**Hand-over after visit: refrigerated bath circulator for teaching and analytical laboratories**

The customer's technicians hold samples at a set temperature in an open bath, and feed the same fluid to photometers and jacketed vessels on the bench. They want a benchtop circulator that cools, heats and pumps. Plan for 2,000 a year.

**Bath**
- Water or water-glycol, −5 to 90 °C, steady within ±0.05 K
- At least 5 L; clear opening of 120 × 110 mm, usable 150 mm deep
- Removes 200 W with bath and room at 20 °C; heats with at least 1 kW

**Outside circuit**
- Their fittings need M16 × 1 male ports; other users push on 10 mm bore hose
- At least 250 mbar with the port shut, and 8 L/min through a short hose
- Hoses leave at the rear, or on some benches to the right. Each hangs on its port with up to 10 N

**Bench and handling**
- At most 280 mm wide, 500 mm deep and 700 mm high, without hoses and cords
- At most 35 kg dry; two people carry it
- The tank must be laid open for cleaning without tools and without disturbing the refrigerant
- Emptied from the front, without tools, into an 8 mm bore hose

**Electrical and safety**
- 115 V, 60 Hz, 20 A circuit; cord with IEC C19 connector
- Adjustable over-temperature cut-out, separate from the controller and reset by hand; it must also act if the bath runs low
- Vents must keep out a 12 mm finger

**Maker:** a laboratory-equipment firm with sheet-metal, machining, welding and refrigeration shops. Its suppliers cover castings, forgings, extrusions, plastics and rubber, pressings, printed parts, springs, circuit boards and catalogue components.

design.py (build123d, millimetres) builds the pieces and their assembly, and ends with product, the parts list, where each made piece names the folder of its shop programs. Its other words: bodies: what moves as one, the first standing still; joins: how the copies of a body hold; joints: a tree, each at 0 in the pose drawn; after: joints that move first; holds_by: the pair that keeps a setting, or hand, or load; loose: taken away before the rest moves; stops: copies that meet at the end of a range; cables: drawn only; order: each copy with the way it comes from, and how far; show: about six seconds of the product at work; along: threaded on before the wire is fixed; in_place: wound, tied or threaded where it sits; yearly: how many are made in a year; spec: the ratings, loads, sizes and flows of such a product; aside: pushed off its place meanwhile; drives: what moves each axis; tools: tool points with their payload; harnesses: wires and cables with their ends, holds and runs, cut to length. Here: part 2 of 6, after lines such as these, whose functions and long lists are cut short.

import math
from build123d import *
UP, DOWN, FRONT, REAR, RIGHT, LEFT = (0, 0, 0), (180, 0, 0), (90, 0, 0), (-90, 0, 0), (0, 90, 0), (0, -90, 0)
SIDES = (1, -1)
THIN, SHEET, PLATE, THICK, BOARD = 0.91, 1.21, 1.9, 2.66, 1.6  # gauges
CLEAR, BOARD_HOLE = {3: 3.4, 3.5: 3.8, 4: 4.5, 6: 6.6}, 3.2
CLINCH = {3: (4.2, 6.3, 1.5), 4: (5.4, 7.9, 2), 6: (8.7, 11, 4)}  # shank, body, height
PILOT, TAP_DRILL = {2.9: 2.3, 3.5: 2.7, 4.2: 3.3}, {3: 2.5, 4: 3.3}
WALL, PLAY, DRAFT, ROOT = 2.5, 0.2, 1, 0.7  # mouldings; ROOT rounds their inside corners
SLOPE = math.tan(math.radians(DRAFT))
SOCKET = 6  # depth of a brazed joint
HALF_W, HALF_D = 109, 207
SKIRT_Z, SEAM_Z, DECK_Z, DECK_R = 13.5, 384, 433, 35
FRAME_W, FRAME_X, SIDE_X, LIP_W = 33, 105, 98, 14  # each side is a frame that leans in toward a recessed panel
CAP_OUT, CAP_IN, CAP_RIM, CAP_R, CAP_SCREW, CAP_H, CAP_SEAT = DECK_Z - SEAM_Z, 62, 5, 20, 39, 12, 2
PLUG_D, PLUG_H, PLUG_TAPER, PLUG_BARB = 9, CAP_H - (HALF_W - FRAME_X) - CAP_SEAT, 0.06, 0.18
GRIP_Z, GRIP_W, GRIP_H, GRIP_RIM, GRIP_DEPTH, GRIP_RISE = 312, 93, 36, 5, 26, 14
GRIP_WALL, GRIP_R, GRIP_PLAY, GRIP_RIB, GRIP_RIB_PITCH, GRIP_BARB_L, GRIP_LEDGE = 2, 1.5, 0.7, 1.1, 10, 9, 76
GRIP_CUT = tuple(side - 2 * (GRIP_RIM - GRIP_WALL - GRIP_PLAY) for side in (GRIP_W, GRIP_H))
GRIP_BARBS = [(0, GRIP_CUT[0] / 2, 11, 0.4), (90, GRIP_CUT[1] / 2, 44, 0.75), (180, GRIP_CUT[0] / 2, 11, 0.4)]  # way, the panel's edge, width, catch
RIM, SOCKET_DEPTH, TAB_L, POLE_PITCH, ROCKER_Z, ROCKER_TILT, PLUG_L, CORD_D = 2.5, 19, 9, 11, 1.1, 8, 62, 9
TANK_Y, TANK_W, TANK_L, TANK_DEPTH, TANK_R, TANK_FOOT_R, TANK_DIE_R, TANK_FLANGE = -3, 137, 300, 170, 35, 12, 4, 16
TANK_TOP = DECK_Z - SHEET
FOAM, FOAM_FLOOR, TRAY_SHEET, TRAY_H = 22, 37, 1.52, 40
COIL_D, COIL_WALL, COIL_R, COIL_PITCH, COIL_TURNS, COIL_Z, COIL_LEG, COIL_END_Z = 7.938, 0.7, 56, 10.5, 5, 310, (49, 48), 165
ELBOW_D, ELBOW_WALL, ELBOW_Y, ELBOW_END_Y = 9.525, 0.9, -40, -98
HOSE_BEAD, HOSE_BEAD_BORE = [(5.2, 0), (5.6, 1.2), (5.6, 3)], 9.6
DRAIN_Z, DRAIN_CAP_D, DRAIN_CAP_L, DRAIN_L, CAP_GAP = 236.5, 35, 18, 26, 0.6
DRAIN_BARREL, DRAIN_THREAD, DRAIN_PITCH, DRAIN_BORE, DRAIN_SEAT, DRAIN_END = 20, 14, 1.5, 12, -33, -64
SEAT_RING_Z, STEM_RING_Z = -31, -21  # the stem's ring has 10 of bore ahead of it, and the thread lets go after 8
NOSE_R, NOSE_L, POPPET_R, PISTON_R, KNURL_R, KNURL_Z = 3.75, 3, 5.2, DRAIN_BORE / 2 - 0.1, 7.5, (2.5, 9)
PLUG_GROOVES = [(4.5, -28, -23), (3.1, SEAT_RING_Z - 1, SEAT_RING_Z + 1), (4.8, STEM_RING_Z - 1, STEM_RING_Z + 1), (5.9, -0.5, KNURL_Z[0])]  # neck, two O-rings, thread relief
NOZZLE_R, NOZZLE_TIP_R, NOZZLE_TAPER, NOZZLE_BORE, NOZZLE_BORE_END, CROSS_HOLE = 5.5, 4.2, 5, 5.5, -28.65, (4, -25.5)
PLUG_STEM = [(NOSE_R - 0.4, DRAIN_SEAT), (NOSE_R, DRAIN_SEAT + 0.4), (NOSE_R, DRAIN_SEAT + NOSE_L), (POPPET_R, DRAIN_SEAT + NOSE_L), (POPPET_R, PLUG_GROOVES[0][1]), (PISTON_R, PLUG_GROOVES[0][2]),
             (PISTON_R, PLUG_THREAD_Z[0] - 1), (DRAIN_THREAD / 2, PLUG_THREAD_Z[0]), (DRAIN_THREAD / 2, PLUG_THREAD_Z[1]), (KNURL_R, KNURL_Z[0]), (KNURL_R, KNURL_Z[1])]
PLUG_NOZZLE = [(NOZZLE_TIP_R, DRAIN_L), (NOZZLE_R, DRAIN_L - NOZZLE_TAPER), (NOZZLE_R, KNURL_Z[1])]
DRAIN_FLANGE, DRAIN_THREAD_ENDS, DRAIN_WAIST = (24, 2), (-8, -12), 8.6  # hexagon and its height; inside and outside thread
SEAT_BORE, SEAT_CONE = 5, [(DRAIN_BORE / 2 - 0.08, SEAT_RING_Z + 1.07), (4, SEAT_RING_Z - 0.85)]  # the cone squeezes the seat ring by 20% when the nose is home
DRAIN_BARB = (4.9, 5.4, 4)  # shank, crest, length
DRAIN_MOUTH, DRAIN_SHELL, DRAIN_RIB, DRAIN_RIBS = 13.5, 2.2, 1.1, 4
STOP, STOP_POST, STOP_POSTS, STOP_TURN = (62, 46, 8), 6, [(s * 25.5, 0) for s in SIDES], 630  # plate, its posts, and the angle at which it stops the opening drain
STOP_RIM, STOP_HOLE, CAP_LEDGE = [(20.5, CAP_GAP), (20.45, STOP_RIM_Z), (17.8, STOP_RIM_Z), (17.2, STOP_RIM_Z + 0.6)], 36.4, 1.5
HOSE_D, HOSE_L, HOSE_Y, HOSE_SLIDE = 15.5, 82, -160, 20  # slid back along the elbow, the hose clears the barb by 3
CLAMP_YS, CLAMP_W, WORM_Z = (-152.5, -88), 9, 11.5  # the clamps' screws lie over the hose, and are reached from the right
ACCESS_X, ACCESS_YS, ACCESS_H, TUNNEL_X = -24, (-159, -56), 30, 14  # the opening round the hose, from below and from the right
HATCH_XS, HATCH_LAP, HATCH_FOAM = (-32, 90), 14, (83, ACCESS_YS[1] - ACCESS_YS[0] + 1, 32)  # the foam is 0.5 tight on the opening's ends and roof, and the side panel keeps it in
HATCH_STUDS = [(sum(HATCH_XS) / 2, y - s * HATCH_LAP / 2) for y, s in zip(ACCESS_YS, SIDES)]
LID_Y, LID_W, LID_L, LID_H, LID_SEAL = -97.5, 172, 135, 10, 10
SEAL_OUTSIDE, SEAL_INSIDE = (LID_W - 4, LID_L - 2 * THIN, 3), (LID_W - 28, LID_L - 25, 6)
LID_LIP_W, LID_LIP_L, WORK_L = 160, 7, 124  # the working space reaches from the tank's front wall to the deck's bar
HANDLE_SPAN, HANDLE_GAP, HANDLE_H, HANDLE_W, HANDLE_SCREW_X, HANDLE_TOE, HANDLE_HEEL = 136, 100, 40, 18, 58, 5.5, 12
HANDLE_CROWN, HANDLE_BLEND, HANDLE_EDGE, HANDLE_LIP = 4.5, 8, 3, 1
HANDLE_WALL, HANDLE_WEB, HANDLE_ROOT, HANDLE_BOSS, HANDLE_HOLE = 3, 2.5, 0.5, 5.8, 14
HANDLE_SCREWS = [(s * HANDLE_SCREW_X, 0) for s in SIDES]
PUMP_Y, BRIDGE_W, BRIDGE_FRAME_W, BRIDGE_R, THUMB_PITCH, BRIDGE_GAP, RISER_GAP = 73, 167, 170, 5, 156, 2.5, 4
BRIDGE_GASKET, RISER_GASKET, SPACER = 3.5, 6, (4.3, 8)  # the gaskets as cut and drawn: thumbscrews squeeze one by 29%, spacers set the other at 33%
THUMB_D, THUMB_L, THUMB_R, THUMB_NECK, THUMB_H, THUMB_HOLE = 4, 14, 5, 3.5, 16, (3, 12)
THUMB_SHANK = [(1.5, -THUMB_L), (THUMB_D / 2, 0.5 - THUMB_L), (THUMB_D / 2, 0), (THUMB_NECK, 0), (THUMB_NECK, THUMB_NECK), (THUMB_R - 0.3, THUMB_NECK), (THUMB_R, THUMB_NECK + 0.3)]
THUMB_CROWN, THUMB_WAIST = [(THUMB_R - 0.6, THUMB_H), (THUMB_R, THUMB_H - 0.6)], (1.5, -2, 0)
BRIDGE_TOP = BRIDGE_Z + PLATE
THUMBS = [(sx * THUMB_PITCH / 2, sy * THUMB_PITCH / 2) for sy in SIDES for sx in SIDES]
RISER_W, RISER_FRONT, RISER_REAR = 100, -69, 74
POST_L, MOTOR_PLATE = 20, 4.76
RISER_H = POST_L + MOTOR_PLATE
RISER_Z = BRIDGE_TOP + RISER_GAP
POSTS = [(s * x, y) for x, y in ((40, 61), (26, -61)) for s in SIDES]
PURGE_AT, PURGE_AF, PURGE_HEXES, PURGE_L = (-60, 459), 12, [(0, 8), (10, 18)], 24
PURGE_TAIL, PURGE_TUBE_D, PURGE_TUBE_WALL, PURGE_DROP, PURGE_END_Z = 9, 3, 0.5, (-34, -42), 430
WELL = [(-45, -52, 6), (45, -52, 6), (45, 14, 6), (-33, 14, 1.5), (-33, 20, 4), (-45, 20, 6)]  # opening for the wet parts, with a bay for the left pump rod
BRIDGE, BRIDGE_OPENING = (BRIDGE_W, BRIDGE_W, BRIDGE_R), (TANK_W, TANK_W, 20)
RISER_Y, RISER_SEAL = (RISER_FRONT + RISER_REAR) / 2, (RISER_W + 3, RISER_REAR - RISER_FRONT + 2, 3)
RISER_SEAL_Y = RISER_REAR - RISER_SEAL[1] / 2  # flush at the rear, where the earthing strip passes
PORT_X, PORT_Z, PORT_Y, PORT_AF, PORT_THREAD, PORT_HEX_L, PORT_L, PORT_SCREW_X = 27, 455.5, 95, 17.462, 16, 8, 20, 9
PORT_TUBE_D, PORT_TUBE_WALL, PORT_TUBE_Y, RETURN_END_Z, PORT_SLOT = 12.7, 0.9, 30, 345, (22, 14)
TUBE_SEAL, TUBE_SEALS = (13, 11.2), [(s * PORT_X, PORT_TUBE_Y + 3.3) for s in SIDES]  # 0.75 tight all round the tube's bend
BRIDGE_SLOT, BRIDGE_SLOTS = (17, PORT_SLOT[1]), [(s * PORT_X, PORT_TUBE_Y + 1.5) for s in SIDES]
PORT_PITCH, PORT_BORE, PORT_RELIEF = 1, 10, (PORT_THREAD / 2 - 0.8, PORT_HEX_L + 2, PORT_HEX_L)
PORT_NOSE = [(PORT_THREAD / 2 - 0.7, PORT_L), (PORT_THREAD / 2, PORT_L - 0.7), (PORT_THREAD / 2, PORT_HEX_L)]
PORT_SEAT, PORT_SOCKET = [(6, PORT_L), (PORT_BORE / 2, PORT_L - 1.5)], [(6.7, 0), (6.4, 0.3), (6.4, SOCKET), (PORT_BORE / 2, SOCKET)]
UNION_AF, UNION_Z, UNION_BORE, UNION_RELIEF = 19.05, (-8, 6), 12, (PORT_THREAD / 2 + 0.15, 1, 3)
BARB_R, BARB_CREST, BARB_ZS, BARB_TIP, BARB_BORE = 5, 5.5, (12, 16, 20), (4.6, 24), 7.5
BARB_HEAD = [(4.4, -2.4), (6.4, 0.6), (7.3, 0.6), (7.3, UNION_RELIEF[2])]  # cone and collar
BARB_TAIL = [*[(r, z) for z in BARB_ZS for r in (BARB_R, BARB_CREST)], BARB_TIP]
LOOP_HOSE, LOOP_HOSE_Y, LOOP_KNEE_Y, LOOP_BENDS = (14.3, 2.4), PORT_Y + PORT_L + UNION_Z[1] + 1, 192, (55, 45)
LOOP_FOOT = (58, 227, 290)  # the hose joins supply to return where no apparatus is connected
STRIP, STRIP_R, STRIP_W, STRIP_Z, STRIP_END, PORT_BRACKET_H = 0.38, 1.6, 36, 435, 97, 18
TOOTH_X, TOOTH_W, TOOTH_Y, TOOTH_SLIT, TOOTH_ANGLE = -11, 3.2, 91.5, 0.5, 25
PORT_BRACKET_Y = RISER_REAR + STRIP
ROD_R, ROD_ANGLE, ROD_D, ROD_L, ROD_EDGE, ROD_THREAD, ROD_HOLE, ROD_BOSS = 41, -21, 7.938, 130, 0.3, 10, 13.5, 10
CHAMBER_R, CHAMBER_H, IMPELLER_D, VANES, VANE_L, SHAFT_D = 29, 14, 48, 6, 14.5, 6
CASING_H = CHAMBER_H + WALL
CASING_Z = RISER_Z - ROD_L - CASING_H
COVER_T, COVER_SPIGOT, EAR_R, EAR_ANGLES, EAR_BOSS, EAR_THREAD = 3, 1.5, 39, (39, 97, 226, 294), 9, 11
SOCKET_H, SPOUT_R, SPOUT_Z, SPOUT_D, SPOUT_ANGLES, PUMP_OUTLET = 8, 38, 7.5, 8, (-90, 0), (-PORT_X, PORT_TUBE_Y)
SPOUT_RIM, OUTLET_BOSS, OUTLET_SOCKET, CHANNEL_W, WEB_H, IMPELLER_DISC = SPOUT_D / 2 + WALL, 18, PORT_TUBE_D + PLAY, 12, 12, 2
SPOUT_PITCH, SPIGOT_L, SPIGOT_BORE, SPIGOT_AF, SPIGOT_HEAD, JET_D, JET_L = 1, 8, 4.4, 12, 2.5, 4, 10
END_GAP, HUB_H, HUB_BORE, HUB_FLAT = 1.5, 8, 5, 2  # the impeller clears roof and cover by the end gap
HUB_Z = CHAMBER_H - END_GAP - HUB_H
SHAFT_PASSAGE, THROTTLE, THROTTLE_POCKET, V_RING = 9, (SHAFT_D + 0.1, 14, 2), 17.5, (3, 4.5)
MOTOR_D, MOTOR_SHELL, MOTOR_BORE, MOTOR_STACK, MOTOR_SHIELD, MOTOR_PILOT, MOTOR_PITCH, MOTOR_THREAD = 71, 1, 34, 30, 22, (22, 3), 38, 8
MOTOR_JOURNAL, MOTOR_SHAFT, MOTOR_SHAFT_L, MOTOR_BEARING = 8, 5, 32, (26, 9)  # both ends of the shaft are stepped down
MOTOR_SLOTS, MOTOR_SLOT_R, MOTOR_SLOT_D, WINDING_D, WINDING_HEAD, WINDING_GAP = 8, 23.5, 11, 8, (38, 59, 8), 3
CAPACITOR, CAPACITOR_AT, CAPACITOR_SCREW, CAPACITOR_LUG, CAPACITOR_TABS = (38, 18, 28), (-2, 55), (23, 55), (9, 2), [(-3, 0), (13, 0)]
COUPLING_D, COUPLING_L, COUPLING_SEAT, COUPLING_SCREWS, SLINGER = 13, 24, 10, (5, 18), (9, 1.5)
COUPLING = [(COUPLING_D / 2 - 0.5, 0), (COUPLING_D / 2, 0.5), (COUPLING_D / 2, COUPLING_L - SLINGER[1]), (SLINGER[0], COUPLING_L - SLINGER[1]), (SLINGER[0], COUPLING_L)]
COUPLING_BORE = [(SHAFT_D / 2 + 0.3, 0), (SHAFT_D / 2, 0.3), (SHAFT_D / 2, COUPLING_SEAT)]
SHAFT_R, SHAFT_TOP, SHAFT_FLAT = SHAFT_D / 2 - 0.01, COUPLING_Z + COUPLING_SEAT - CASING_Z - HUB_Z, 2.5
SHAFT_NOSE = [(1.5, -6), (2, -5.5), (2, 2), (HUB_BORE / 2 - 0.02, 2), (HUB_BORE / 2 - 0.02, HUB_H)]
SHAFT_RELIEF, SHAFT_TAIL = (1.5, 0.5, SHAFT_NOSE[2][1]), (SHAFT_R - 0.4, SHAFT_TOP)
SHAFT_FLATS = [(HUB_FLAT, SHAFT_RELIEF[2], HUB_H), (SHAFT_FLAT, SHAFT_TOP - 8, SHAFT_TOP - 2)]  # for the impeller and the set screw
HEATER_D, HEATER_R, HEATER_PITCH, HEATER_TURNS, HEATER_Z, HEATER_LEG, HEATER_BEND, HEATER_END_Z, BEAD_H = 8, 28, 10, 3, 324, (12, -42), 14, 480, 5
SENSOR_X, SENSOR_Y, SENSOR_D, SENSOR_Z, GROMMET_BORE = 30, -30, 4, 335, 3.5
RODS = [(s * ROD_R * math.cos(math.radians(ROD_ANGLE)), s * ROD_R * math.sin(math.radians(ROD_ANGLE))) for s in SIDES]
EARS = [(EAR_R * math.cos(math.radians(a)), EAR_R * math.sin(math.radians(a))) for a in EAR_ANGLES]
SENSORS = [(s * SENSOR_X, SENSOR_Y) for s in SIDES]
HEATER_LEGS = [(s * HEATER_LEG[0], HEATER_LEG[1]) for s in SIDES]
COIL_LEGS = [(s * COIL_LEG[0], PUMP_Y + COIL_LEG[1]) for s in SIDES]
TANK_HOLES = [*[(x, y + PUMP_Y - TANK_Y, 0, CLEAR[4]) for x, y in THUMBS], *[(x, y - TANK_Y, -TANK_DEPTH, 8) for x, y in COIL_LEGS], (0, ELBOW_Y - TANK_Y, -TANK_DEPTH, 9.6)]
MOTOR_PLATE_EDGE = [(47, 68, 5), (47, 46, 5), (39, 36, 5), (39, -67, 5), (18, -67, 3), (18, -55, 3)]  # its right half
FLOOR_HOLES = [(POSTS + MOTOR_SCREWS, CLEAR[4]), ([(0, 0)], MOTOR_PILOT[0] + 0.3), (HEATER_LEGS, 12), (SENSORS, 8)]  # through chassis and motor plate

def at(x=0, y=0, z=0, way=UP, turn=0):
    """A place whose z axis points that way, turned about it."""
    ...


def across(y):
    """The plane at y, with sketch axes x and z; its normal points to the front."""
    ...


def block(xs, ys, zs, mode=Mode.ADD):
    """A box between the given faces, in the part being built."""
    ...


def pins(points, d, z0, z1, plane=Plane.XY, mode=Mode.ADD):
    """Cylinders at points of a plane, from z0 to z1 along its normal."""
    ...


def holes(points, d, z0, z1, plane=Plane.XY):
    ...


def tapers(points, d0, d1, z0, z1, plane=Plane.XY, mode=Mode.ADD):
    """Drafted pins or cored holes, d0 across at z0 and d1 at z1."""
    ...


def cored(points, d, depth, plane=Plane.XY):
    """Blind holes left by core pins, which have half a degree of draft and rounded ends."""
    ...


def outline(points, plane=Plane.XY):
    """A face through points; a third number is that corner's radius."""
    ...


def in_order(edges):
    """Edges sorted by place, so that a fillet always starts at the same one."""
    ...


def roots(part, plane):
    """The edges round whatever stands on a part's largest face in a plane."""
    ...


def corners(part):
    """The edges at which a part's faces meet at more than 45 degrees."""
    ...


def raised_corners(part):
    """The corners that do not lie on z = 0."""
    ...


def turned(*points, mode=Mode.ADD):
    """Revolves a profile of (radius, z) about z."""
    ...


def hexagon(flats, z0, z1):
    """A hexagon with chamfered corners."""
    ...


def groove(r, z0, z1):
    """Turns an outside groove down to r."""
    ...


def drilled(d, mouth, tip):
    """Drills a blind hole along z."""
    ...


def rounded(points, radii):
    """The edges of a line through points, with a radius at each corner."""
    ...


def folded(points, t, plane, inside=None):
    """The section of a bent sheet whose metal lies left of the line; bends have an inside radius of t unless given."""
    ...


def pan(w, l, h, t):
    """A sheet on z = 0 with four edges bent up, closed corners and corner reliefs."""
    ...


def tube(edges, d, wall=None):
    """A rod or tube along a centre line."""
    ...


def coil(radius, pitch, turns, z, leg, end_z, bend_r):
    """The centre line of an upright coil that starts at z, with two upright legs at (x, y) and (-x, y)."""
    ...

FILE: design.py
def cap_dish(drop):
    """The room outside the side frame's leaning face, lowered by drop."""
    far, fall = 2 * CAP_IN, HALF_W - FRAME_X
    with BuildPart() as dish:
        for r, z in ((DECK_R - FRAME_W, CAP_H - fall), (DECK_R + FRAME_W, CAP_H + fall)):
            with BuildSketch(Plane.XY.offset(z - drop)):
                with Locations((far / 2, far / 2)):
                    RectangleRounded(far + 2 * r, far + 2 * r, r)
        loft(ruled=True)
    return dish.part


def make_corner_cap():
    """Symmetric about its diagonal, so one moulding serves four corners. The origin is the centre of the deck's roll, on the side panel."""
    tip, reach, frame, screw = CAP_OUT - DECK_R, CAP_IN - DECK_R, FRAME_W - DECK_R, CAP_SCREW - DECK_R
    rim, rebate, far = frame + CAP_RIM, DECK_R - SHEET - PLAY, 2 * CAP_IN
    with BuildPart() as cap:
        with BuildSketch():
            with BuildLine():
                CenterArc((0, 0), DECK_R, 180, 90)
                Polyline((0, -DECK_R), (tip, -DECK_R), (reach, frame), (reach, rim), (rim + CAP_R, rim))
                CenterArc((rim + CAP_R, rim + CAP_R), CAP_R, 180, 90)
                Polyline((rim, rim + CAP_R), (rim, reach), (frame, reach), (-DECK_R, tip), (-DECK_R, 0))
            make_face()
        extrude(amount=CAP_H)
        with BuildSketch():  # draft on the inner wall
            with Locations((rim, rim)):
                RectangleRounded(far, far, CAP_R, align=Align.MIN)
        extrude(amount=CAP_H, taper=-DRAFT, mode=Mode.SUBTRACT)
        add(cap_dish(0), mode=Mode.SUBTRACT)
        with BuildPart(mode=Mode.SUBTRACT):  # cored from behind, but for the inner wall and the screw boss
            block((-far, far), (-far, far), (0, CAP_H))
            add(cap_dish(WALL), mode=Mode.SUBTRACT)
            with BuildSketch():
                with Locations((rim - 2, rim - 2)):
                    RectangleRounded(far, far, CAP_R + 2, align=Align.MIN)
            extrude(amount=CAP_H, taper=-DRAFT, mode=Mode.SUBTRACT)
            with Locations((screw, screw, CAP_H / 2)):
                Cone(PLUG_D / 2 + 1.6, PLUG_D / 2 + 1.8, CAP_H, mode=Mode.SUBTRACT)
        with BuildSketch():  # rebate for the deck's edge
            Rectangle(far, far)
            with Locations((-rebate, -rebate)):
                RectangleRounded(far, far, rebate, align=Align.MIN, mode=Mode.SUBTRACT)
        extrude(amount=HALF_W - 0.4 - SIDE_X, mode=Mode.SUBTRACT)
        with Locations((screw, screw, CAP_SEAT + PLUG_H)):
            Cone(PLUG_D / 2 - PLUG_TAPER, PLUG_D / 2 + PLUG_TAPER, 2 * PLUG_H, mode=Mode.SUBTRACT)
        holes([(screw, screw)], CLEAR[3], 0, CAP_SEAT)
    return cap.part


def make_cap_plug():
    r = PLUG_D / 2
    with BuildPart() as plug:
        barb = [(r - 0.4, 0), (r + PLUG_BARB, 2), (r + PLUG_BARB, 3), (r - PLUG_TAPER, 3.3)]  # squeezed in the cap
        turned((3.3, 0), *barb, (r, PLUG_H - 0.4), (r - 0.4, PLUG_H), (0, PLUG_H), (0, PLUG_H - 1.2), (3.2, PLUG_H - 1.2, 0.5))
    return plug.part


def grip_pocket(grow):
    """The finger pocket, whose floor rises toward the back."""
    x, y, mouth, back = GRIP_W / 2 - GRIP_RIM + grow, GRIP_H / 2 - GRIP_RIM + grow, WALL * (not grow), -GRIP_DEPTH - grow
    with BuildPart() as pocket:
        extrude(outline([(-y - 0.05, mouth), (-y, -1.3 - grow / 4), (GRIP_RISE + grow / 2 - y, back), (y - 0.5, back), (y, mouth)], Plane.YZ), x, both=True)
        extrude(outline([(-x, mouth), (0.5 - x, back), (x - 0.5, back), (x, mouth)], Plane.XZ), GRIP_H, both=True, mode=Mode.INTERSECT)
        fillet(in_order(pocket.edges() - pocket.edges().group_by(Axis.Z)[-1]), GRIP_R + grow)
    return pocket.part


def make_grip():
    """Four times the machine's weight puts 540 N on each grip: 6 MPa on its ledge, and 10 MPa on the roof's barb."""
    back, root = -SHEET - 0.1, GRIP_PLAY + GRIP_WALL / 2
    with BuildPart() as grip:
        with BuildSketch():
            RectangleRounded(GRIP_W, GRIP_H, 2)
        extrude(amount=WALL)
        fillet(grip.edges().group_by(Axis.Z)[-1], 1)
        add(grip_pocket(GRIP_WALL))
        fillet(roots(grip, Plane.XY), ROOT)
        add(grip_pocket(0), mode=Mode.SUBTRACT)
        fillet(roots(grip, Plane.XY.offset(WALL)), WALL)
        for turn, edge, width, catch in GRIP_BARBS:  # barbs catch behind the panel
            barb = outline([(edge - root, 0), (edge - 0.1, 0), (edge - 0.1, back), (edge + catch, back), (edge + catch, -2), (edge - root, -GRIP_BARB_L)], Plane.XZ)
            extrude(at(turn=turn) * barb, width / 2, both=True)
        block((-GRIP_LEDGE / 2, GRIP_LEDGE / 2), (GRIP_CUT[1] / 2 - root, GRIP_CUT[1] / 2 - 0.1), (back, 0))  # the ledge on which the panel's edge bears
        with Locations((0, 0.1 - GRIP_CUT[1] / 2)), GridLocations(GRIP_RIB_PITCH, 1, 5, 1):  # pads under the floor keep the roof's barb up
            Box(GRIP_RIB, root, SHEET, align=(Align.CENTER, Align.MIN, Align.MAX))
    return grip.part


def make_foot_rubber():
    with BuildPart() as foot:
        turned((0, -SKIRT_Z), (8.4, -SKIRT_Z), (10, 0), (9, 0), (9, -1.5), (0, -1.5))
        fillet(foot.edges().filter_by(GeomType.CIRCLE).group_by(Axis.Z)[0], 1.2)
    return foot.part


def make_foot_stud():
    with BuildPart() as stud:
        turned((0, -1.5), (9, -1.5), (9, 0), (3, 0), (3, 9.4), (2.4, 10), (0, 10))
    return stud.part


# ---------------------------------------------------------------- tank and drain


def tank_form(grow):
    """The tank's inside (grow 0) or outside (grow THIN) as a solid, with a plate over its flange. The flange's top is z = 0."""
    with BuildPart() as form:
        with BuildSketch():
            RectangleRounded(TANK_W + 2 * grow, TANK_L + 2 * grow, TANK_R + grow)
        extrude(amount=-TANK_DEPTH - grow)
        fillet(form.edges().group_by(Axis.Z)[0], TANK_FOOT_R + grow)
        with BuildSketch(Plane.XY.offset(-grow)):
            RectangleRounded(TANK_W + 2 * TANK_FLANGE, TANK_L + 2 * TANK_FLANGE, 10)
        extrude(amount=grow + 1)
        mouth = form.faces().filter_by(Axis.Z).sort_by(Axis.Z)[1].inner_wires()[0]
        fillet(mouth.edges(), TANK_DIE_R + THIN - grow)
    return form.part


def make_tank():
    with BuildPart() as tank:
        add(tank_form(THIN))
        add(tank_form(0), mode=Mode.SUBTRACT)
        for x, y, z, d in TANK_HOLES:
            holes([(x, y)], d, z - THIN, z)
    return tank.part


def foam_hollow():
    """The room in the insulation for the tank, with draft, and for its weld nuts."""
    with BuildPart() as hollow:
        add(tank_form(THIN))
        with BuildSketch(Plane.XY.offset(TANK_FOOT_R / 2 - TANK_DEPTH)):
            grow = THIN + PLAY
            RectangleRounded(TANK_W + 2 * grow, TANK_L + 2 * grow, TANK_R + grow)
        extrude(amount=TANK_DEPTH - TANK_FOOT_R / 2, taper=-DRAFT / 2)
        pins([(x, y + PUMP_Y - TANK_Y) for x, y in THUMBS], 12, -12, 0)
    return hollow.part


def make_insulation():
    """A moulded tub."""
    bottom, drain, (front, rear) = -TANK_DEPTH - THIN - FOAM_FLOOR, ELBOW_Y - TANK_Y, [y - TANK_Y for y in ACCESS_YS]
    with BuildPart() as foam:
        with BuildSketch(Plane.XY.offset(bottom)):
            RectangleRounded(TANK_W + 2 * FOAM, TANK_L + 2 * FOAM, TANK_R)
        extrude(amount=-bottom - THIN, taper=-DRAFT)
        fillet(foam.edges().group_by(Axis.Z)[0], 8)
        add(foam_hollow(), mode=Mode.SUBTRACT)
        holes([(x, y - TANK_Y) for x, y in COIL_LEGS], 8, bottom, -TANK_DEPTH)
        block((-7, 7), (drain + 5, ELBOW_END_Y - TANK_Y - 2), (bottom, -TANK_DEPTH - THIN), Mode.SUBTRACT)  # room for the drain elbow, the drain body and a hand
        block((-TUNNEL_X, TUNNEL_X), (front, -TANK_L), (bottom, bottom + ACCESS_H), Mode.SUBTRACT)
        block((ACCESS_X, TANK_W), (front, rear), (bottom, bottom + ACCESS_H), Mode.SUBTRACT)
    return foam.part


def make_tank_tray():
    """Keeps condensate off the electrics, and roofs the cooling air's way."""
    with BuildPart() as tray:
        add(pan(TANK_W + 2 * FOAM + 6, TANK_L + 2 * FOAM + 5, TRAY_H, TRAY_SHEET))
        holes([(x, y - TANK_Y) for x, y in COIL_LEGS], 16, 0, TRAY_SHEET)
        block((-TUNNEL_X, TUNNEL_X), (-TANK_L, -TANK_L / 2 - FOAM + 3), (0, TRAY_H), Mode.SUBTRACT)  # for the drain
        block((ACCESS_X, TANK_W), [y - TANK_Y for y in ACCESS_YS], (0, TRAY_SHEET + ACCESS_H), Mode.SUBTRACT)
        holes([(x, y - TANK_Y) for x, y in HATCH_STUDS], 4, 0, TRAY_SHEET)
    return tray.part


def make_drain_hatch():
    """With the right side panel, this plate and the foam block over it taken out, the drain hose and both clamps lie open."""
    with BuildPart() as hatch:
        with BuildSketch():
            with Locations((sum(HATCH_XS) / 2, sum(ACCESS_YS) / 2)):
                RectangleRounded(HATCH_XS[1] - HATCH_XS[0], ACCESS_YS[1] - ACCESS_YS[0] + 2 * HATCH_LAP, 4)
        extrude(amount=SHEET)
        holes(HATCH_STUDS, CLEAR[4], 0, SHEET)
    return hatch.part


def make_hatch_foam():
    with BuildPart() as foam:
        Box(*HATCH_FOAM, align=(Align.MIN, Align.CENTER, Align.MIN))
    return foam.part


def evaporator_line():
    """Fed at the bottom and drawn off at the top, so that liquid stays in it at rest. The pump's jet passes under its lowest turn."""
    return coil(COIL_R, COIL_PITCH, COIL_TURNS, 0, COIL_LEG, COIL_END_Z - COIL_Z, 22)


def make_evaporator():
    return tube(evaporator_line(), COIL_D, COIL_WALL)


def elbow_line():
    return rounded([(0, 0, TANK_TOP - TANK_DEPTH - DRAIN_Z), (0, 0, 0), (0, ELBOW_END_Y - ELBOW_Y, 0)], 15)


def make_drain_elbow():
    return tube(elbow_line(), ELBOW_D, ELBOW_WALL)


def make_hose_bead():
    """Welded on the elbow's end, it keeps the clamped hose from pulling off."""
    with BuildPart() as bead:
        turned((HOSE_BEAD_BORE / 2, 0), *HOSE_BEAD, (HOSE_BEAD_BORE / 2, HOSE_BEAD[-1][1]))
    return bead.part


def make_drain_body():
    """A socket screws it from the front into the nut that is welded behind the panel."""
    r, back, (flats, face), (inner, outer), (shank, crest, lead) = DRAIN_BARREL / 2, DRAIN_SEAT - 2.5, DRAIN_FLANGE, DRAIN_THREAD_ENDS, DRAIN_BARB
    with BuildPart() as body:
        with BuildSketch() as head:
            RegularPolygon(flats / 2, 6, major_radius=False, rotation=30)
            fillet(head.vertices(), ROOT)
        extrude(amount=face)
        turned((0, 0), (r, 0), (r, outer), (DRAIN_WAIST, outer - 1, 1), (DRAIN_WAIST - 0.2, SEAT_RING_Z - 1, 1.5), (shank, back, 1.2),
               (shank, DRAIN_END + lead), (crest, DRAIN_END + lead), (shank - 0.6, DRAIN_END), (0, DRAIN_END))
        fillet(roots(body, Plane.XY), 2 * PLAY)
        turned((0, face), (DRAIN_THREAD / 2, face), (DRAIN_THREAD / 2, inner - 0.4, ROOT), (DRAIN_BORE / 2 + 0.1, outer + 1), *SEAT_CONE, (SEAT_CONE[1][0], DRAIN_SEAT, 0.4),
               (SEAT_BORE / 2, DRAIN_SEAT), (SEAT_BORE / 2 + 0.4, DRAIN_END), (0, DRAIN_END), mode=Mode.SUBTRACT)
    return body.part


def make_drain_plug():
    """Unscrewing lifts its nose off the seat; fluid enters the cross hole and leaves by the nozzle, which takes 8 mm hose."""
    with BuildPart() as plug:
        turned((0, DRAIN_SEAT), *PLUG_STEM, *PLUG_NOZZLE[::-1], (0, DRAIN_L))
        for sizes in PLUG_GROOVES:
            groove(*sizes)
        drilled(NOZZLE_BORE, DRAIN_L, NOZZLE_BORE_END)
        holes([(0, CROSS_HOLE[1])], CROSS_HOLE[0], -KNURL_R, KNURL_R, Plane.YZ)
    return plug.part


def drain_dome(inset):
    """The drain cap's outside, or the room inside its shell."""
    foot, mouth = (DRAIN_CAP_D / 2 - inset, CAP_GAP), (DRAIN_MOUTH - inset, DRAIN_CAP_L)
    with BuildPart() as dome:
        with BuildSketch(Plane.XZ):
            with BuildLine():
                SagittaArc(foot, mouth, -0.7)
                Polyline(mouth, (0, DRAIN_CAP_L), (0, CAP_GAP), foot)
            make_face()
        revolve(axis=Axis.Z)
    return dome.part


def drain_recess():
    """The room round the nozzle, into which the hose goes."""
    with BuildPart() as recess:
        tapers([(0, 0)], 2 * (KNURL_R + DRAIN_SHELL) + 2.6, 2 * (DRAIN_MOUTH - DRAIN_SHELL) + 0.4, KNURL_Z[1], DRAIN_CAP_L)
        fillet(recess.edges().sort_by(Axis.Z)[0], ROOT)
    return recess.part


def make_drain_cap():
    (low, high), hub = KNURL_Z, KNURL_R + DRAIN_SHELL
    with BuildPart() as cap:
        add(drain_dome(0))
        fillet(cap.edges().filter_by(GeomType.CIRCLE).group_by(Axis.Z)[-1], 1)
        with BuildPart(mode=Mode.SUBTRACT) as hollow:  # cored, but for thin ribs between shell and hub
            add(drain_dome(DRAIN_SHELL))
            with BuildPart(mode=Mode.SUBTRACT) as spider:
                with BuildSketch(Plane.XY.offset(low)) as star:
                    Circle(hub - 0.15)
                    with PolarLocations(DRAIN_MOUTH, DRAIN_RIBS, 180 / DRAIN_RIBS):
                        Rectangle(DRAIN_MOUTH, DRAIN_RIB)
                    fillet(star.vertices().sort_by_distance((0, 0, 0))[: 2 * DRAIN_RIBS], ROOT)
                extrude(amount=DRAIN_CAP_L)
                draft(spider.faces() - spider.faces().filter_by(Axis.Z), Plane.XY.offset(low), -DRAFT / 2)
            fillet(corners(hollow).filter_by_position(Axis.Z, high, DRAIN_CAP_L - 1), ROOT)
        add(drain_recess(), mode=Mode.SUBTRACT)
        turned((0, low), (KNURL_R, low), (KNURL_R - 0.04, (low + high) / 2), (KNURL_R, high), (0, high), mode=Mode.SUBTRACT)
        turned((16.5, CAP_GAP), *STOP_RIM, (16.5, STOP_RIM[-1][1]))  # the rim that the stop plate catches
        turned((NOZZLE_R + PLAY, high), (hub - 0.4, high), (hub - 0.4, high + CAP_LEDGE), (NOZZLE_R + PLAY, high + CAP_LEDGE))  # a ledge keeps the plug from sliding on through the cap
    return cap.part


def make_drain_stop():
    """The drain cap passes its hole, but the cap's rim does not. A hand's 1.5 N m presses the rim on it with about 270 N: 11 MPa at the rim's root."""
    with BuildPart() as stop:
        with BuildSketch():
            RectangleRounded(*STOP)
            Circle(STOP_HOLE / 2, mode=Mode.SUBTRACT)
        extrude(amount=PLATE)
        holes(STOP_POSTS, CLEAR[3], 0, PLATE)
    return stop.part


def make_hose_clamp():
    """A worm-drive clamp about y, with its screw's head toward +x."""
    half = CLAMP_W / 2
    with BuildPart() as clamp:
        pins([(0, 0)], HOSE_D + 1, -half, half, Plane.XZ)
        block((-7, 7), (-half, half), (0, WORM_Z + 4))
        with Locations(at(7, 0, WORM_Z, RIGHT)):
            add(hexagon(7, 0, 6))
        holes([(0, 0)], HOSE_D - 0.2, -half, half, Plane.XZ)
    return clamp.part


# ---------------------------------------------------------------- lid and bridge


def make_lid():
    rear, step = THIN - LID_L / 2, LID_SEAL + THIN
    knee = step - 2.5 * THIN
    lip = [(rear, knee), (rear, step), (-LID_L / 2 - LID_LIP_L, step)]
    with BuildPart() as lid:
        add(pan(LID_W, LID_L, LID_H, THIN))
        block((-LID_W / 2, LID_W / 2), (-LID_L / 2, rear), (knee, LID_H), Mode.SUBTRACT)
        extrude(folded(lip, THIN, Plane.YZ), LID_LIP_W / 2, both=True)  # the rear edge turns out, level with the seal's face
        holes(HANDLE_SCREWS, CLEAR[3], 0, THIN)
    return lid.part


def make_lid_seal():
    """Holds back vapour; only the lid's weight presses it. Behind, where the lid's lip closes the opening, it sheds the drips into the bath."""
    with BuildPart() as seal:
        with BuildSketch():
            RectangleRounded(*SEAL_OUTSIDE)
            RectangleRounded(*SEAL_INSIDE, mode=Mode.SUBTRACT)
        extrude(amount=LID_SEAL)
    return seal.part


def bow(span, knee, height, grow=0):
    """An arch on two drafted legs, grown all round but for its base."""
    x = span / 2
    with BuildSketch(Plane.XZ, mode=Mode.PRIVATE) as arch:
        with BuildLine():
            top = ThreePointArc((knee * SLOPE - x, knee), (0, height), (x - knee * SLOPE, knee))
            Polyline(top @ 0, (-x - knee * SLOPE, -knee), (x + knee * SLOPE, -knee), top @ 1)
        make_face()
        fillet(arch.vertices().group_by(Axis.Y)[-1], HANDLE_BLEND)
        if grow:
            offset(amount=grow)
        split(bisect_by=Plane.ZX)
    return arch.sketch


def handle_form(inset):
    """The handle's outside, or the room inside its wall."""
    y, top = HANDLE_W / 2 - inset, HANDLE_H + 1
    with BuildPart() as form:
        extrude(bow(HANDLE_SPAN, HANDLE_TOE, HANDLE_H, -inset), HANDLE_W, both=True)
        extrude(outline([(-y, 0), (y, 0), (y - top * SLOPE, top), (top * SLOPE - y, top)], Plane.YZ), HANDLE_SPAN, both=True, mode=Mode.INTERSECT)
    return form.part


def finger_room(grow):
    with BuildPart() as room:
        extrude(bow(HANDLE_GAP, HANDLE_HEEL, HANDLE_H - HANDLE_CROWN, grow), HANDLE_SPAN, both=True)
    return room.part

def make_lid_handle():
    gap = HANDLE_GAP / 2
    web = [(gap, 0), (gap + HANDLE_WEB, 0), (gap + HANDLE_WEB + HANDLE_H * SLOPE / 2, HANDLE_H), (gap - HANDLE_H * SLOPE, HANDLE_H)]
    with BuildPart() as handle:
        add(handle_form(0))
        fillet(raised_corners(handle), HANDLE_EDGE)
        add(finger_room(0), mode=Mode.SUBTRACT)
        fillet(raised_corners(handle), HANDLE_LIP)
        with BuildPart(mode=Mode.SUBTRACT) as hollow:  # the arch is cored from below to an even wall
            add(handle_form(HANDLE_WALL))
            for s in SIDES:
                extrude(outline([(s * x, z) for x, z in web], Plane.XZ), HANDLE_W, both=True, mode=Mode.SUBTRACT)
            tapers(HANDLE_SCREWS, HANDLE_BOSS, HANDLE_BOSS + HANDLE_H * SLOPE, 0, HANDLE_H, mode=Mode.SUBTRACT)
            fillet(raised_corners(hollow), HANDLE_ROOT)
        cored(HANDLE_SCREWS, PILOT[2.9] + 0.2, HANDLE_HOLE)
    return handle.part


def make_bridge_frame():
    front, rear = LID_Y + LID_L / 2 + LID_LIP_L + 1 - PUMP_Y, BRIDGE_FRAME_W / 2
    with BuildPart() as frame:
        with BuildSketch():
            with Locations((0, (front + rear) / 2)):
                RectangleRounded(2 * rear, rear - front, BRIDGE_R)
            RectangleRounded(*BRIDGE_OPENING, mode=Mode.SUBTRACT)
        extrude(amount=THICK)
        holes(THUMBS, CLEAR[4], 0, THICK)
    return frame.part


def make_bridge_gasket():
    with BuildPart() as gasket:
        with BuildSketch():
            RectangleRounded(*BRIDGE)
            RectangleRounded(*BRIDGE_OPENING, mode=Mode.SUBTRACT)
        extrude(amount=BRIDGE_GASKET)
        holes(THUMBS, THUMB_D, 0, BRIDGE_GASKET)
    return gasket.part


def make_bridge_plate():
    with BuildPart() as plate:
        with BuildSketch():
            RectangleRounded(*BRIDGE)
            add(outline(WELL), mode=Mode.SUBTRACT)
            with Locations(*BRIDGE_SLOTS):
                SlotOverall(*BRIDGE_SLOT, rotation=90, mode=Mode.SUBTRACT)
        extrude(amount=PLATE)
        holes(THUMBS + POSTS, CLEAR[4], 0, PLATE)
    return plate.part


def make_thumbscrew():
    """Its head is knurled, and drilled for a tommy bar."""
    with BuildPart() as screw:
        turned((0, -THUMB_L), *THUMB_SHANK, *THUMB_CROWN[::-1], (0, THUMB_H))
        groove(*THUMB_WAIST)  # thread relief
        holes([(0, THUMB_HOLE[1])], THUMB_HOLE[0], -THUMB_R, THUMB_R, Plane.XZ)
    return screw.part


# ---------------------------------------------------------------- riser and ports


def make_riser_gasket():
    """Keeps vapour out of the head: it grips both tubes, and the bridge plate squeezes it against the riser all round their slots."""
    with BuildPart() as gasket:
        with BuildSketch():
            with Locations((0, RISER_SEAL_Y)):
                RectangleRounded(*RISER_SEAL)
            add(outline(WELL), mode=Mode.SUBTRACT)
            with Locations(*TUBE_SEALS):
                SlotOverall(*TUBE_SEAL, rotation=90, mode=Mode.SUBTRACT)
        extrude(amount=RISER_GASKET)
        holes(POSTS, SPACER[1], 0, RISER_GASKET)
    return gasket.part


def make_riser():
    port_z = PORT_Z - RISER_Z
    with BuildPart() as riser:
        with Locations((0, RISER_Y)):
            add(pan(RISER_W, RISER_REAR - RISER_FRONT, RISER_H + SHEET - PLAY, SHEET))
        with BuildSketch(across(RISER_REAR)):
            with Locations(*[(s * PORT_X, port_z + RISER_H / 2) for s in SIDES]):
                SlotCenterToCenter(RISER_H, PORT_TUBE_D + 0.6, rotation=90)
            with Locations(*[(s * PORT_SCREW_X, port_z) for s in SIDES]):
                Circle(CLINCH[4][0] / 2)
        extrude(amount=SHEET, mode=Mode.SUBTRACT)
        with BuildSketch():  # floor
            Circle(COUPLING_D / 2 + 1)
            for s in SIDES:
                with Locations((s * PORT_X, PORT_TUBE_Y + (PORT_SLOT[0] - PORT_SLOT[1]) / 2)):
                    SlotOverall(*PORT_SLOT, rotation=90)
        extrude(amount=SHEET, mode=Mode.SUBTRACT)
        holes([(PURGE_AT[0], PURGE_AT[1] - RISER_Z)], CLINCH[6][0], -RISER_W, 0, Plane.YZ)
        holes(POSTS + RODS, CLEAR[4], 0, SHEET)
        holes(HEATER_LEGS, 12.5, 0, SHEET)
        holes(SENSORS, 6, 0, SHEET)
        holes([PURGE_DROP], PURGE_TUBE_D + 0.1, 0, SHEET)
    return riser.part


def make_purge_fitting():
    """A capped inlet for dry gas, which keeps a cold bath from drawing moisture."""
    with BuildPart() as fitting:
        turned((0, -PURGE_TAIL), (2.3, -PURGE_TAIL), (2.3, -5), (3, -5), (3, 0), (PURGE_AF / 2 - 0.5, 0), (PURGE_AF / 2 - 0.5, PURGE_L, 1), (0, PURGE_L))
        add([hexagon(PURGE_AF, *zs) for zs in PURGE_HEXES])
        holes([(0, 0)], PURGE_TUBE_D + 0.1, -PURGE_TAIL, PURGE_HEXES[1][1])  # bored through as far as the cap
    return fitting.part


def purge_line():
    """From inside the fitting's tail down through the riser's floor, into the air over the bath."""
    (y, z), start = PURGE_AT, SHEET + CLINCH[6][2] + PLAY - RISER_W / 2
    return rounded([(start, y, z), (PURGE_DROP[0], y, z), (*PURGE_DROP, z), (*PURGE_DROP, PURGE_END_Z)], 2 * PURGE_TUBE_D)


def make_purge_tube():
    return tube(purge_line(), PURGE_TUBE_D, PURGE_TUBE_WALL)


def make_port_bracket():
    x, reach = PORT_X - PORT_AF / 2, PORT_Y + PORT_HEX_L - PORT_BRACKET_Y
    with BuildPart() as bracket:
        extrude(folded([(-x, reach), (-x, 0), (x, 0), (x, reach)], PLATE, Plane.XY), PORT_BRACKET_H / 2, both=True)
        holes([(s * PORT_SCREW_X, 0) for s in SIDES], CLEAR[4], -PLATE, 0, Plane.XZ)
    return bracket.part


def make_earthing_strip():
    """Bonds the head to the bath across both gaskets: it steps over the bridge, and its sprung tooth bears on the deck."""
    step, slope = BRIDGE_FRAME_W / 2 + 0.3, math.tan(math.radians(TOOTH_ANGLE))
    line = [(RISER_REAR, PORT_Z + PORT_BRACKET_H / 2), (RISER_REAR, BRIDGE_TOP), (step, BRIDGE_TOP), (step, STRIP_Z), (STRIP_END, STRIP_Z)]
    tooth = [(TOOTH_Y - 1, STRIP_Z), (TOOTH_Y, STRIP_Z), (TOOTH_Y + (STRIP_Z - DECK_Z) / slope, DECK_Z)]
    with BuildPart() as strip:
        extrude(folded(line, STRIP, Plane.YZ, [STRIP_R] * 3), STRIP_W / 2, both=True)
        fillet(strip.edges().filter_by(Axis.Z).group_by(Axis.Y)[-1], 2)
        block([TOOTH_X + s * (TOOTH_W / 2 + TOOTH_SLIT) for s in SIDES], (tooth[0][0], STRIP_END), (STRIP_Z, STRIP_Z + STRIP), Mode.SUBTRACT)
        extrude(folded(tooth, STRIP, Plane.YZ.offset(TOOTH_X), [STRIP_R]), TOOTH_W / 2, both=True)
        holes([(s * PORT_SCREW_X, PORT_Z) for s in SIDES], CLEAR[4], -STRIP, 0, across(RISER_REAR))
    return strip.part


def port_line(end_z):
    return rounded([(0, 0, end_z - PORT_Z), (0, 0, 0), (0, PORT_Y + SOCKET - PORT_TUBE_Y, 0)], 2 * PORT_TUBE_D)


def make_supply_tube():
    return tube(port_line(CASING_Z + CASING_H), PORT_TUBE_D, PORT_TUBE_WALL)


def make_return_tube():
    return tube(port_line(RETURN_END_Z), PORT_TUBE_D, PORT_TUBE_WALL)


def make_port_nipple():
    """M16 x 1 with a cone seat, the usual connection of laboratory circulators."""
    with BuildPart() as nipple:
        add(hexagon(PORT_AF, 0, PORT_HEX_L))
        turned((0, PORT_L), *PORT_NOSE, (0, PORT_HEX_L))
        groove(*PORT_RELIEF)
        turned((0, 0), *PORT_SOCKET, *PORT_SEAT[::-1], (0, PORT_L), mode=Mode.SUBTRACT)
    return nipple.part


def make_hose_barb():
    """For 10 mm hose; z = 0 is the nipple's end."""
    with BuildPart() as barb:
        turned((BARB_BORE / 2, BARB_HEAD[0][1]), *BARB_HEAD, (BARB_R, BARB_HEAD[-1][1]), *BARB_TAIL, (BARB_BORE / 2, BARB_TIP[1]))
    return barb.part


def make_loop_hose():
    half = [(PORT_X, LOOP_HOSE_Y, PORT_Z), (PORT_X, LOOP_KNEE_Y, PORT_Z), LOOP_FOOT]
    return tube(rounded(half + [(-x, y, z) for x, y, z in half[::-1]], [*LOOP_BENDS, *LOOP_BENDS[::-1]]), *LOOP_HOSE)


def make_union_nut():
    relief_r, thread_end, shoulder = UNION_RELIEF
    with BuildPart() as nut:
        add(hexagon(UNION_AF, *UNION_Z))
        holes([(0, 0)], UNION_BORE, *UNION_Z)
        holes([(0, 0)], PORT_THREAD, UNION_Z[0], thread_end)
        holes([(0, 0)], 2 * relief_r, thread_end, shoulder)  # thread relief
    return nut.part


# ---------------------------------------------------------------- pump, heater and sensors


def volute_plan(grow):
    """The pump's chamber with its tangential channel, grown by a wall."""
    with BuildSketch(mode=Mode.PRIVATE) as plan:
        Circle(CHAMBER_R + grow)
        SlotCenterPoint((-PORT_X / 2, (PORT_TUBE_Y + CHAMBER_R - 8) / 2), PUMP_OUTLET, CHANNEL_W + 2 * grow)
        fillet([v for v in plan.vertices() if v.Y > 1 and math.hypot(v.X, v.Y) < CHAMBER_R + grow + 0.1], 1.5)
    return plan.sketch


def volute(grow, height):
    with BuildPart() as room:
        extrude(volute_plan(grow), height)
        draft(room.faces() - room.faces().filter_by(Axis.Z), Plane.XY, DRAFT)
        fillet(room.edges().group_by(Axis.Z)[-1], 0.8 + grow / 4)
    return room.part


def spout(angle):
    """The plane whose normal is a spout's axis."""
    return Plane(at(turn=angle) * at(z=SPOUT_Z, way=RIGHT))


def make_pump_casing():
    top = CASING_H + SOCKET_H
    with BuildPart() as casing:
        add(volute(WALL, CASING_H))
        tapers([PUMP_OUTLET], OUTLET_BOSS, OUTLET_BOSS - 0.8, 0, top)
        fillet(in_order(casing.edges(Select.NEW).filter_by_position(Axis.Z, 1, top - 1)), ROOT)
        tapers(RODS, ROD_BOSS, ROD_BOSS - 0.6, 0, CASING_H)
        web = [(-WALL / 2, 0), (WALL / 2, 0), (WALL / 2 - WEB_H * SLOPE, WEB_H, ROOT), (WEB_H * SLOPE - WALL / 2, WEB_H, ROOT)]
        extrude(outline(web, Plane.YZ.rotated((0, 0, ROD_ANGLE))), ROD_R, both=True)
        fillet(in_order(casing.edges(Select.NEW).filter_by_position(Axis.Z, 1, top - 1)), ROOT)
        tapers(EARS, EAR_BOSS, EAR_BOSS - 0.6, 0, CASING_H)
        for angle in EAR_ANGLES:
            extrude(outline(web, Plane.YZ.rotated((0, 0, angle))), EAR_R)
            fillet(in_order(casing.edges(Select.NEW).filter_by_position(Axis.Z, 1, top - 1)), ROOT)
        tapers([(0, 0)], THROTTLE_POCKET + 2 * WALL, THROTTLE_POCKET + 2 * WALL - PLAY, CHAMBER_H, CASING_H + THROTTLE[2])
        fillet(roots(casing, Plane.XY.offset(CASING_H)), ROOT)
        for angle in SPOUT_ANGLES:
            tapers([(0, 0)], 2 * SPOUT_RIM + 0.4, 2 * SPOUT_RIM, CHAMBER_R - 2, SPOUT_R, spout(angle))
            fillet(in_order(casing.edges(Select.NEW)), ROOT)
            holes([(0, 0)], SPOUT_D, CHAMBER_R - 3, SPOUT_R, spout(angle))
        add(volute(0, CHAMBER_H), mode=Mode.SUBTRACT)
        chamfer(roots(casing, Plane.XY), ROOT)  # leads the cover's spigot in
        tapers([(0, 0)], THROTTLE_POCKET + PLAY, THROTTLE_POCKET, CHAMBER_H, CHAMBER_H + THROTTLE[2], mode=Mode.SUBTRACT)
        holes([(0, 0)], SHAFT_PASSAGE, CHAMBER_H, top)  # clears the shaft by 1.5; the screwed joints up to the motor can stray by 1.25
        holes([PUMP_OUTLET], PORT_BORE, 0, CASING_H)
        tapers([PUMP_OUTLET], PORT_BORE, OUTLET_SOCKET, CASING_H - 1.5, CASING_H, mode=Mode.SUBTRACT)
        tapers([PUMP_OUTLET], OUTLET_SOCKET, OUTLET_SOCKET + PLAY, CASING_H, top, mode=Mode.SUBTRACT)  # the supply tube slips in; what seeps past it stays in the bath
        tapers(RODS, CLEAR[4] + 0.3, CLEAR[4], 0, CASING_H, mode=Mode.SUBTRACT)
        holes(EARS, TAP_DRILL[4], 0, CASING_H)
        holes(EARS, 4, 0, EAR_THREAD)
    return casing.part


def make_pump_cover():
    """z = 0 lies on the casing, in which a spigot runs round chamber and channel. Held by six screws, it lifts 0.03 at most under 0.35 bar, hot."""
    with BuildPart() as cover:
        with BuildSketch():
            add(volute_plan(WALL))
            for x, y in RODS + EARS:
                SlotCenterPoint((x / 2, y / 2), (x, y), ROD_BOSS)
        extrude(amount=-COVER_T)
        fillet(corners(cover).filter_by(Axis.Z), 1.5)
        fillet(cover.edges().group_by(Axis.Z)[0], 1)
        with BuildPart():
            for inset, lean, mode in ((0.1, 7, Mode.ADD), (1.7, -7, Mode.SUBTRACT)):
                with BuildPart(mode=mode) as side:
                    extrude(offset(volute_plan(0), -inset, mode=Mode.PRIVATE), COVER_SPIGOT)
                    draft(side.faces() - side.faces().filter_by(Axis.Z), Plane.XY, lean)
        fillet(corners(cover).filter_by(lambda edge: abs(edge.center().Z) < 0.01 and volute_plan(0).face().is_inside(edge @ 0.5)), ROOT)
        turned((0, -COVER_T), (11.5, -COVER_T), (10.4, -1.5), (10, 0), (0, 0), mode=Mode.SUBTRACT)  # suction eye
        holes(RODS + EARS, CLEAR[4], -COVER_T, 0)
    return cover.part


def make_impeller():
    """Half open, with radial vanes; z = 0 is the hub's underside. At 3200 rpm the tips (radius 23.2) make 7.8 m/s; with the port shut, at 3350 rpm, 8.1 m/s and 330 mbar.
    With 4 L/min through the jet, and 0.012 N m for V-ring and fan wheel, the motor gives 0.050 N m at 10 L/min of water through the hose,
    0.061 at 17 L/min from a bare port, and 0.072 there with glycol at -10 C: 80% of its rating."""
    disc = HUB_H - IMPELLER_DISC
    with BuildPart() as impeller:
        turned((0, 0), (5, 0), (5.2, disc), (IMPELLER_D / 2, disc), (IMPELLER_D / 2, HUB_H), (0, HUB_H))
        with BuildSketch(Plane.XY.offset(END_GAP - HUB_Z)):
            with PolarLocations((IMPELLER_D - VANE_L) / 2 - 0.8, VANES):
                SlotOverall(VANE_L, 1.3)
        extrude(amount=disc + HUB_Z - END_GAP, taper=-DRAFT)
        fillet(roots(impeller, Plane.XY.offset(disc)), 0.5)
        with BuildSketch():
            Circle(HUB_BORE / 2)
            with Locations((HUB_FLAT + 1, 0)):
                Rectangle(2, HUB_BORE, mode=Mode.SUBTRACT)
        extrude(amount=HUB_H, mode=Mode.SUBTRACT)
    return impeller.part


def make_pump_shaft():
    """z = 0 is the impeller hub's underside. It hangs on the motor's two bearings alone; on the motor plate and in water it would first whirl at about 6000 rpm."""
    with BuildPart() as shaft:
        turned((0, SHAFT_NOSE[0][1]), *SHAFT_NOSE, (SHAFT_R, HUB_H), (SHAFT_R, SHAFT_TOP - SHAFT_R + SHAFT_TAIL[0]), SHAFT_TAIL, (0, SHAFT_TOP))
        groove(*SHAFT_RELIEF)
        for x, *zs in SHAFT_FLATS:
            block((x, SHAFT_D), (-SHAFT_D, SHAFT_D), zs, Mode.SUBTRACT)
    return shaft.part


def make_coupling():
    """Joins motor and pump shaft; its rim throws off fluid that creeps up."""
    with BuildPart() as coupling:
        turned(*COUPLING, (MOTOR_SHAFT / 2, COUPLING_L), (MOTOR_SHAFT / 2, COUPLING_SEAT), *COUPLING_BORE[::-1])
        holes([(0, z) for z in COUPLING_SCREWS], 3, 0, COUPLING_D / 2, Plane.YZ)
    return coupling.part


def make_throttle_ring():
    """Closes the gap round the shaft. It floats sideways with the shaft, and the pump's pressure holds it against the casing."""
    return sleeve(*THROTTLE)


def make_shaft_seal():
    """A V-ring on the coupling, whose lip runs under the riser's floor at z = 0 and keeps vapour out of the head."""
    r, (section, width) = COUPLING_D / 2 - 0.1, V_RING
    with BuildPart() as seal:
        turned((r, -width), (r + section - 0.6, -width), (r + section, -2.2), (r + 1, -2.2), (r + section + 0.2, -0.3), (r + section - 0.2, 0.2), (r, -1.6))
    return seal.part


def spigot():
    """The M8 x 1 thread and the hexagon that nozzle and cap share."""
    with BuildPart() as plug:
        with BuildSketch() as head:
            RegularPolygon(SPIGOT_AF / 2, 6, major_radius=False, rotation=30)
            fillet(head.vertices(), ROOT)
        extrude(amount=SPIGOT_HEAD)
        turned((0, -SPIGOT_L), (SPOUT_D / 2 - 0.6, -SPIGOT_L), (SPOUT_D / 2, 0.6 - SPIGOT_L), (SPOUT_D / 2, 0), (0, 0))
    return plug.part


def make_pump_nozzle():
    """Stirs the bath; it changes places with the blanking cap when the head is turned."""
    with BuildPart() as nozzle:
        add(spigot())
        tapers([(0, 0)], SPOUT_D + 0.4, SPOUT_D - 1.2, SPIGOT_HEAD, JET_L)
        fillet(roots(nozzle, Plane.XY.offset(SPIGOT_HEAD)), ROOT)
        tapers([(0, 0)], SPIGOT_BORE, JET_D, -SPIGOT_L, JET_L, mode=Mode.SUBTRACT)
    return nozzle.part


def make_pump_cap():
    with BuildPart() as cap:
        add(spigot())
        cored([(0, 0)], SPIGOT_BORE, SPIGOT_L, Plane.XY.offset(-SPIGOT_L))
    return cap.part


def make_pump_rod():
    with BuildPart() as rod:
        pins([(0, 0)], ROD_D, 0, ROD_L)
        chamfer(rod.edges().filter_by(GeomType.CIRCLE), ROD_EDGE)
        for end, way in ((0, 1), (ROD_L, -1)):
            drilled(TAP_DRILL[4], end, end + way * ROD_HOLE)
            holes([(0, 0)], 4, end, end + way * ROD_THREAD)
    return rod.part


def make_heater():
    """z = 0 is the seat of its two bushes."""
    return tube(coil(HEATER_R, HEATER_PITCH, HEATER_TURNS, HEATER_Z - RISER_Z, HEATER_LEG, -3, HEATER_BEND), HEATER_D)


def make_heater_bush():
    end = HEATER_END_Z - RISER_Z - BEAD_H
    with BuildPart() as bush:
        turned((0, -3), (8, -3), (8, 0), (6, 0), (6, 11), (HEATER_D / 2, 11), (HEATER_D / 2, end), (0, end))
    return bush.part


def make_heater_terminal():
    """The ceramic bead that closes the sheath, with its tab standing on z = 0."""
    with BuildPart() as terminal:
        turned((0, -BEAD_H), (HEATER_D / 2, -BEAD_H), (HEATER_D / 2, -0.6), (HEATER_D / 2 - 0.6, 0), (0, 0))
        block((-3.15, 3.15), (-0.4, 0.4), (0, TAB_L))
    return terminal.part


def make_probe():
    with BuildPart() as probe:
        top = HEATER_END_Z - SENSOR_Z
        turned((0, 0), (1, 0), (SENSOR_D / 2, 1), (SENSOR_D / 2, top - 8), (3, top - 8), (3, top), (0, top))
    return probe.part


def make_grommet():
    with BuildPart() as grommet:
        turned((GROMMET_BORE / 2, -1.5), (4.5, -1.5), (4.5, 0), (3, 0), (3, SHEET), (4.5, SHEET), (4.5, SHEET + 1.5), (GROMMET_BORE / 2, SHEET + 1.5))
    return grommet.part


def make_motor_plate():
    """Lies on the riser's posts under the chassis's floor, and carries the motor on four screws. A shock of 25 g stresses it to 25 MPa."""
    with BuildPart() as plate:
        extrude(outline([(-x, *rest) for x, *rest in MOTOR_PLATE_EDGE] + MOTOR_PLATE_EDGE[::-1]), MOTOR_PLATE)
        for points, d in (*FLOOR_HOLES, ([CAPACITOR_SCREW], CLINCH[3][1] + 1.7)):
            holes(points, d, 0, MOTOR_PLATE)
    return plate.part


def make_motor_stator():
    """Capacitor-run motor; its mounting face lies on z = 0 and the shaft points to +z. Cooling air passes the slots beside the winding."""
    with BuildPart() as stator:
        with BuildSketch(Plane.XY.offset(-MOTOR_SHIELD)):
            Circle(MOTOR_D / 2 - MOTOR_SHELL)
            Circle(MOTOR_BORE / 2, mode=Mode.SUBTRACT)
            with PolarLocations(MOTOR_SLOT_R, MOTOR_SLOTS):
                Circle(MOTOR_SLOT_D / 2, mode=Mode.SUBTRACT)
        extrude(amount=-MOTOR_STACK)
    return stator.part
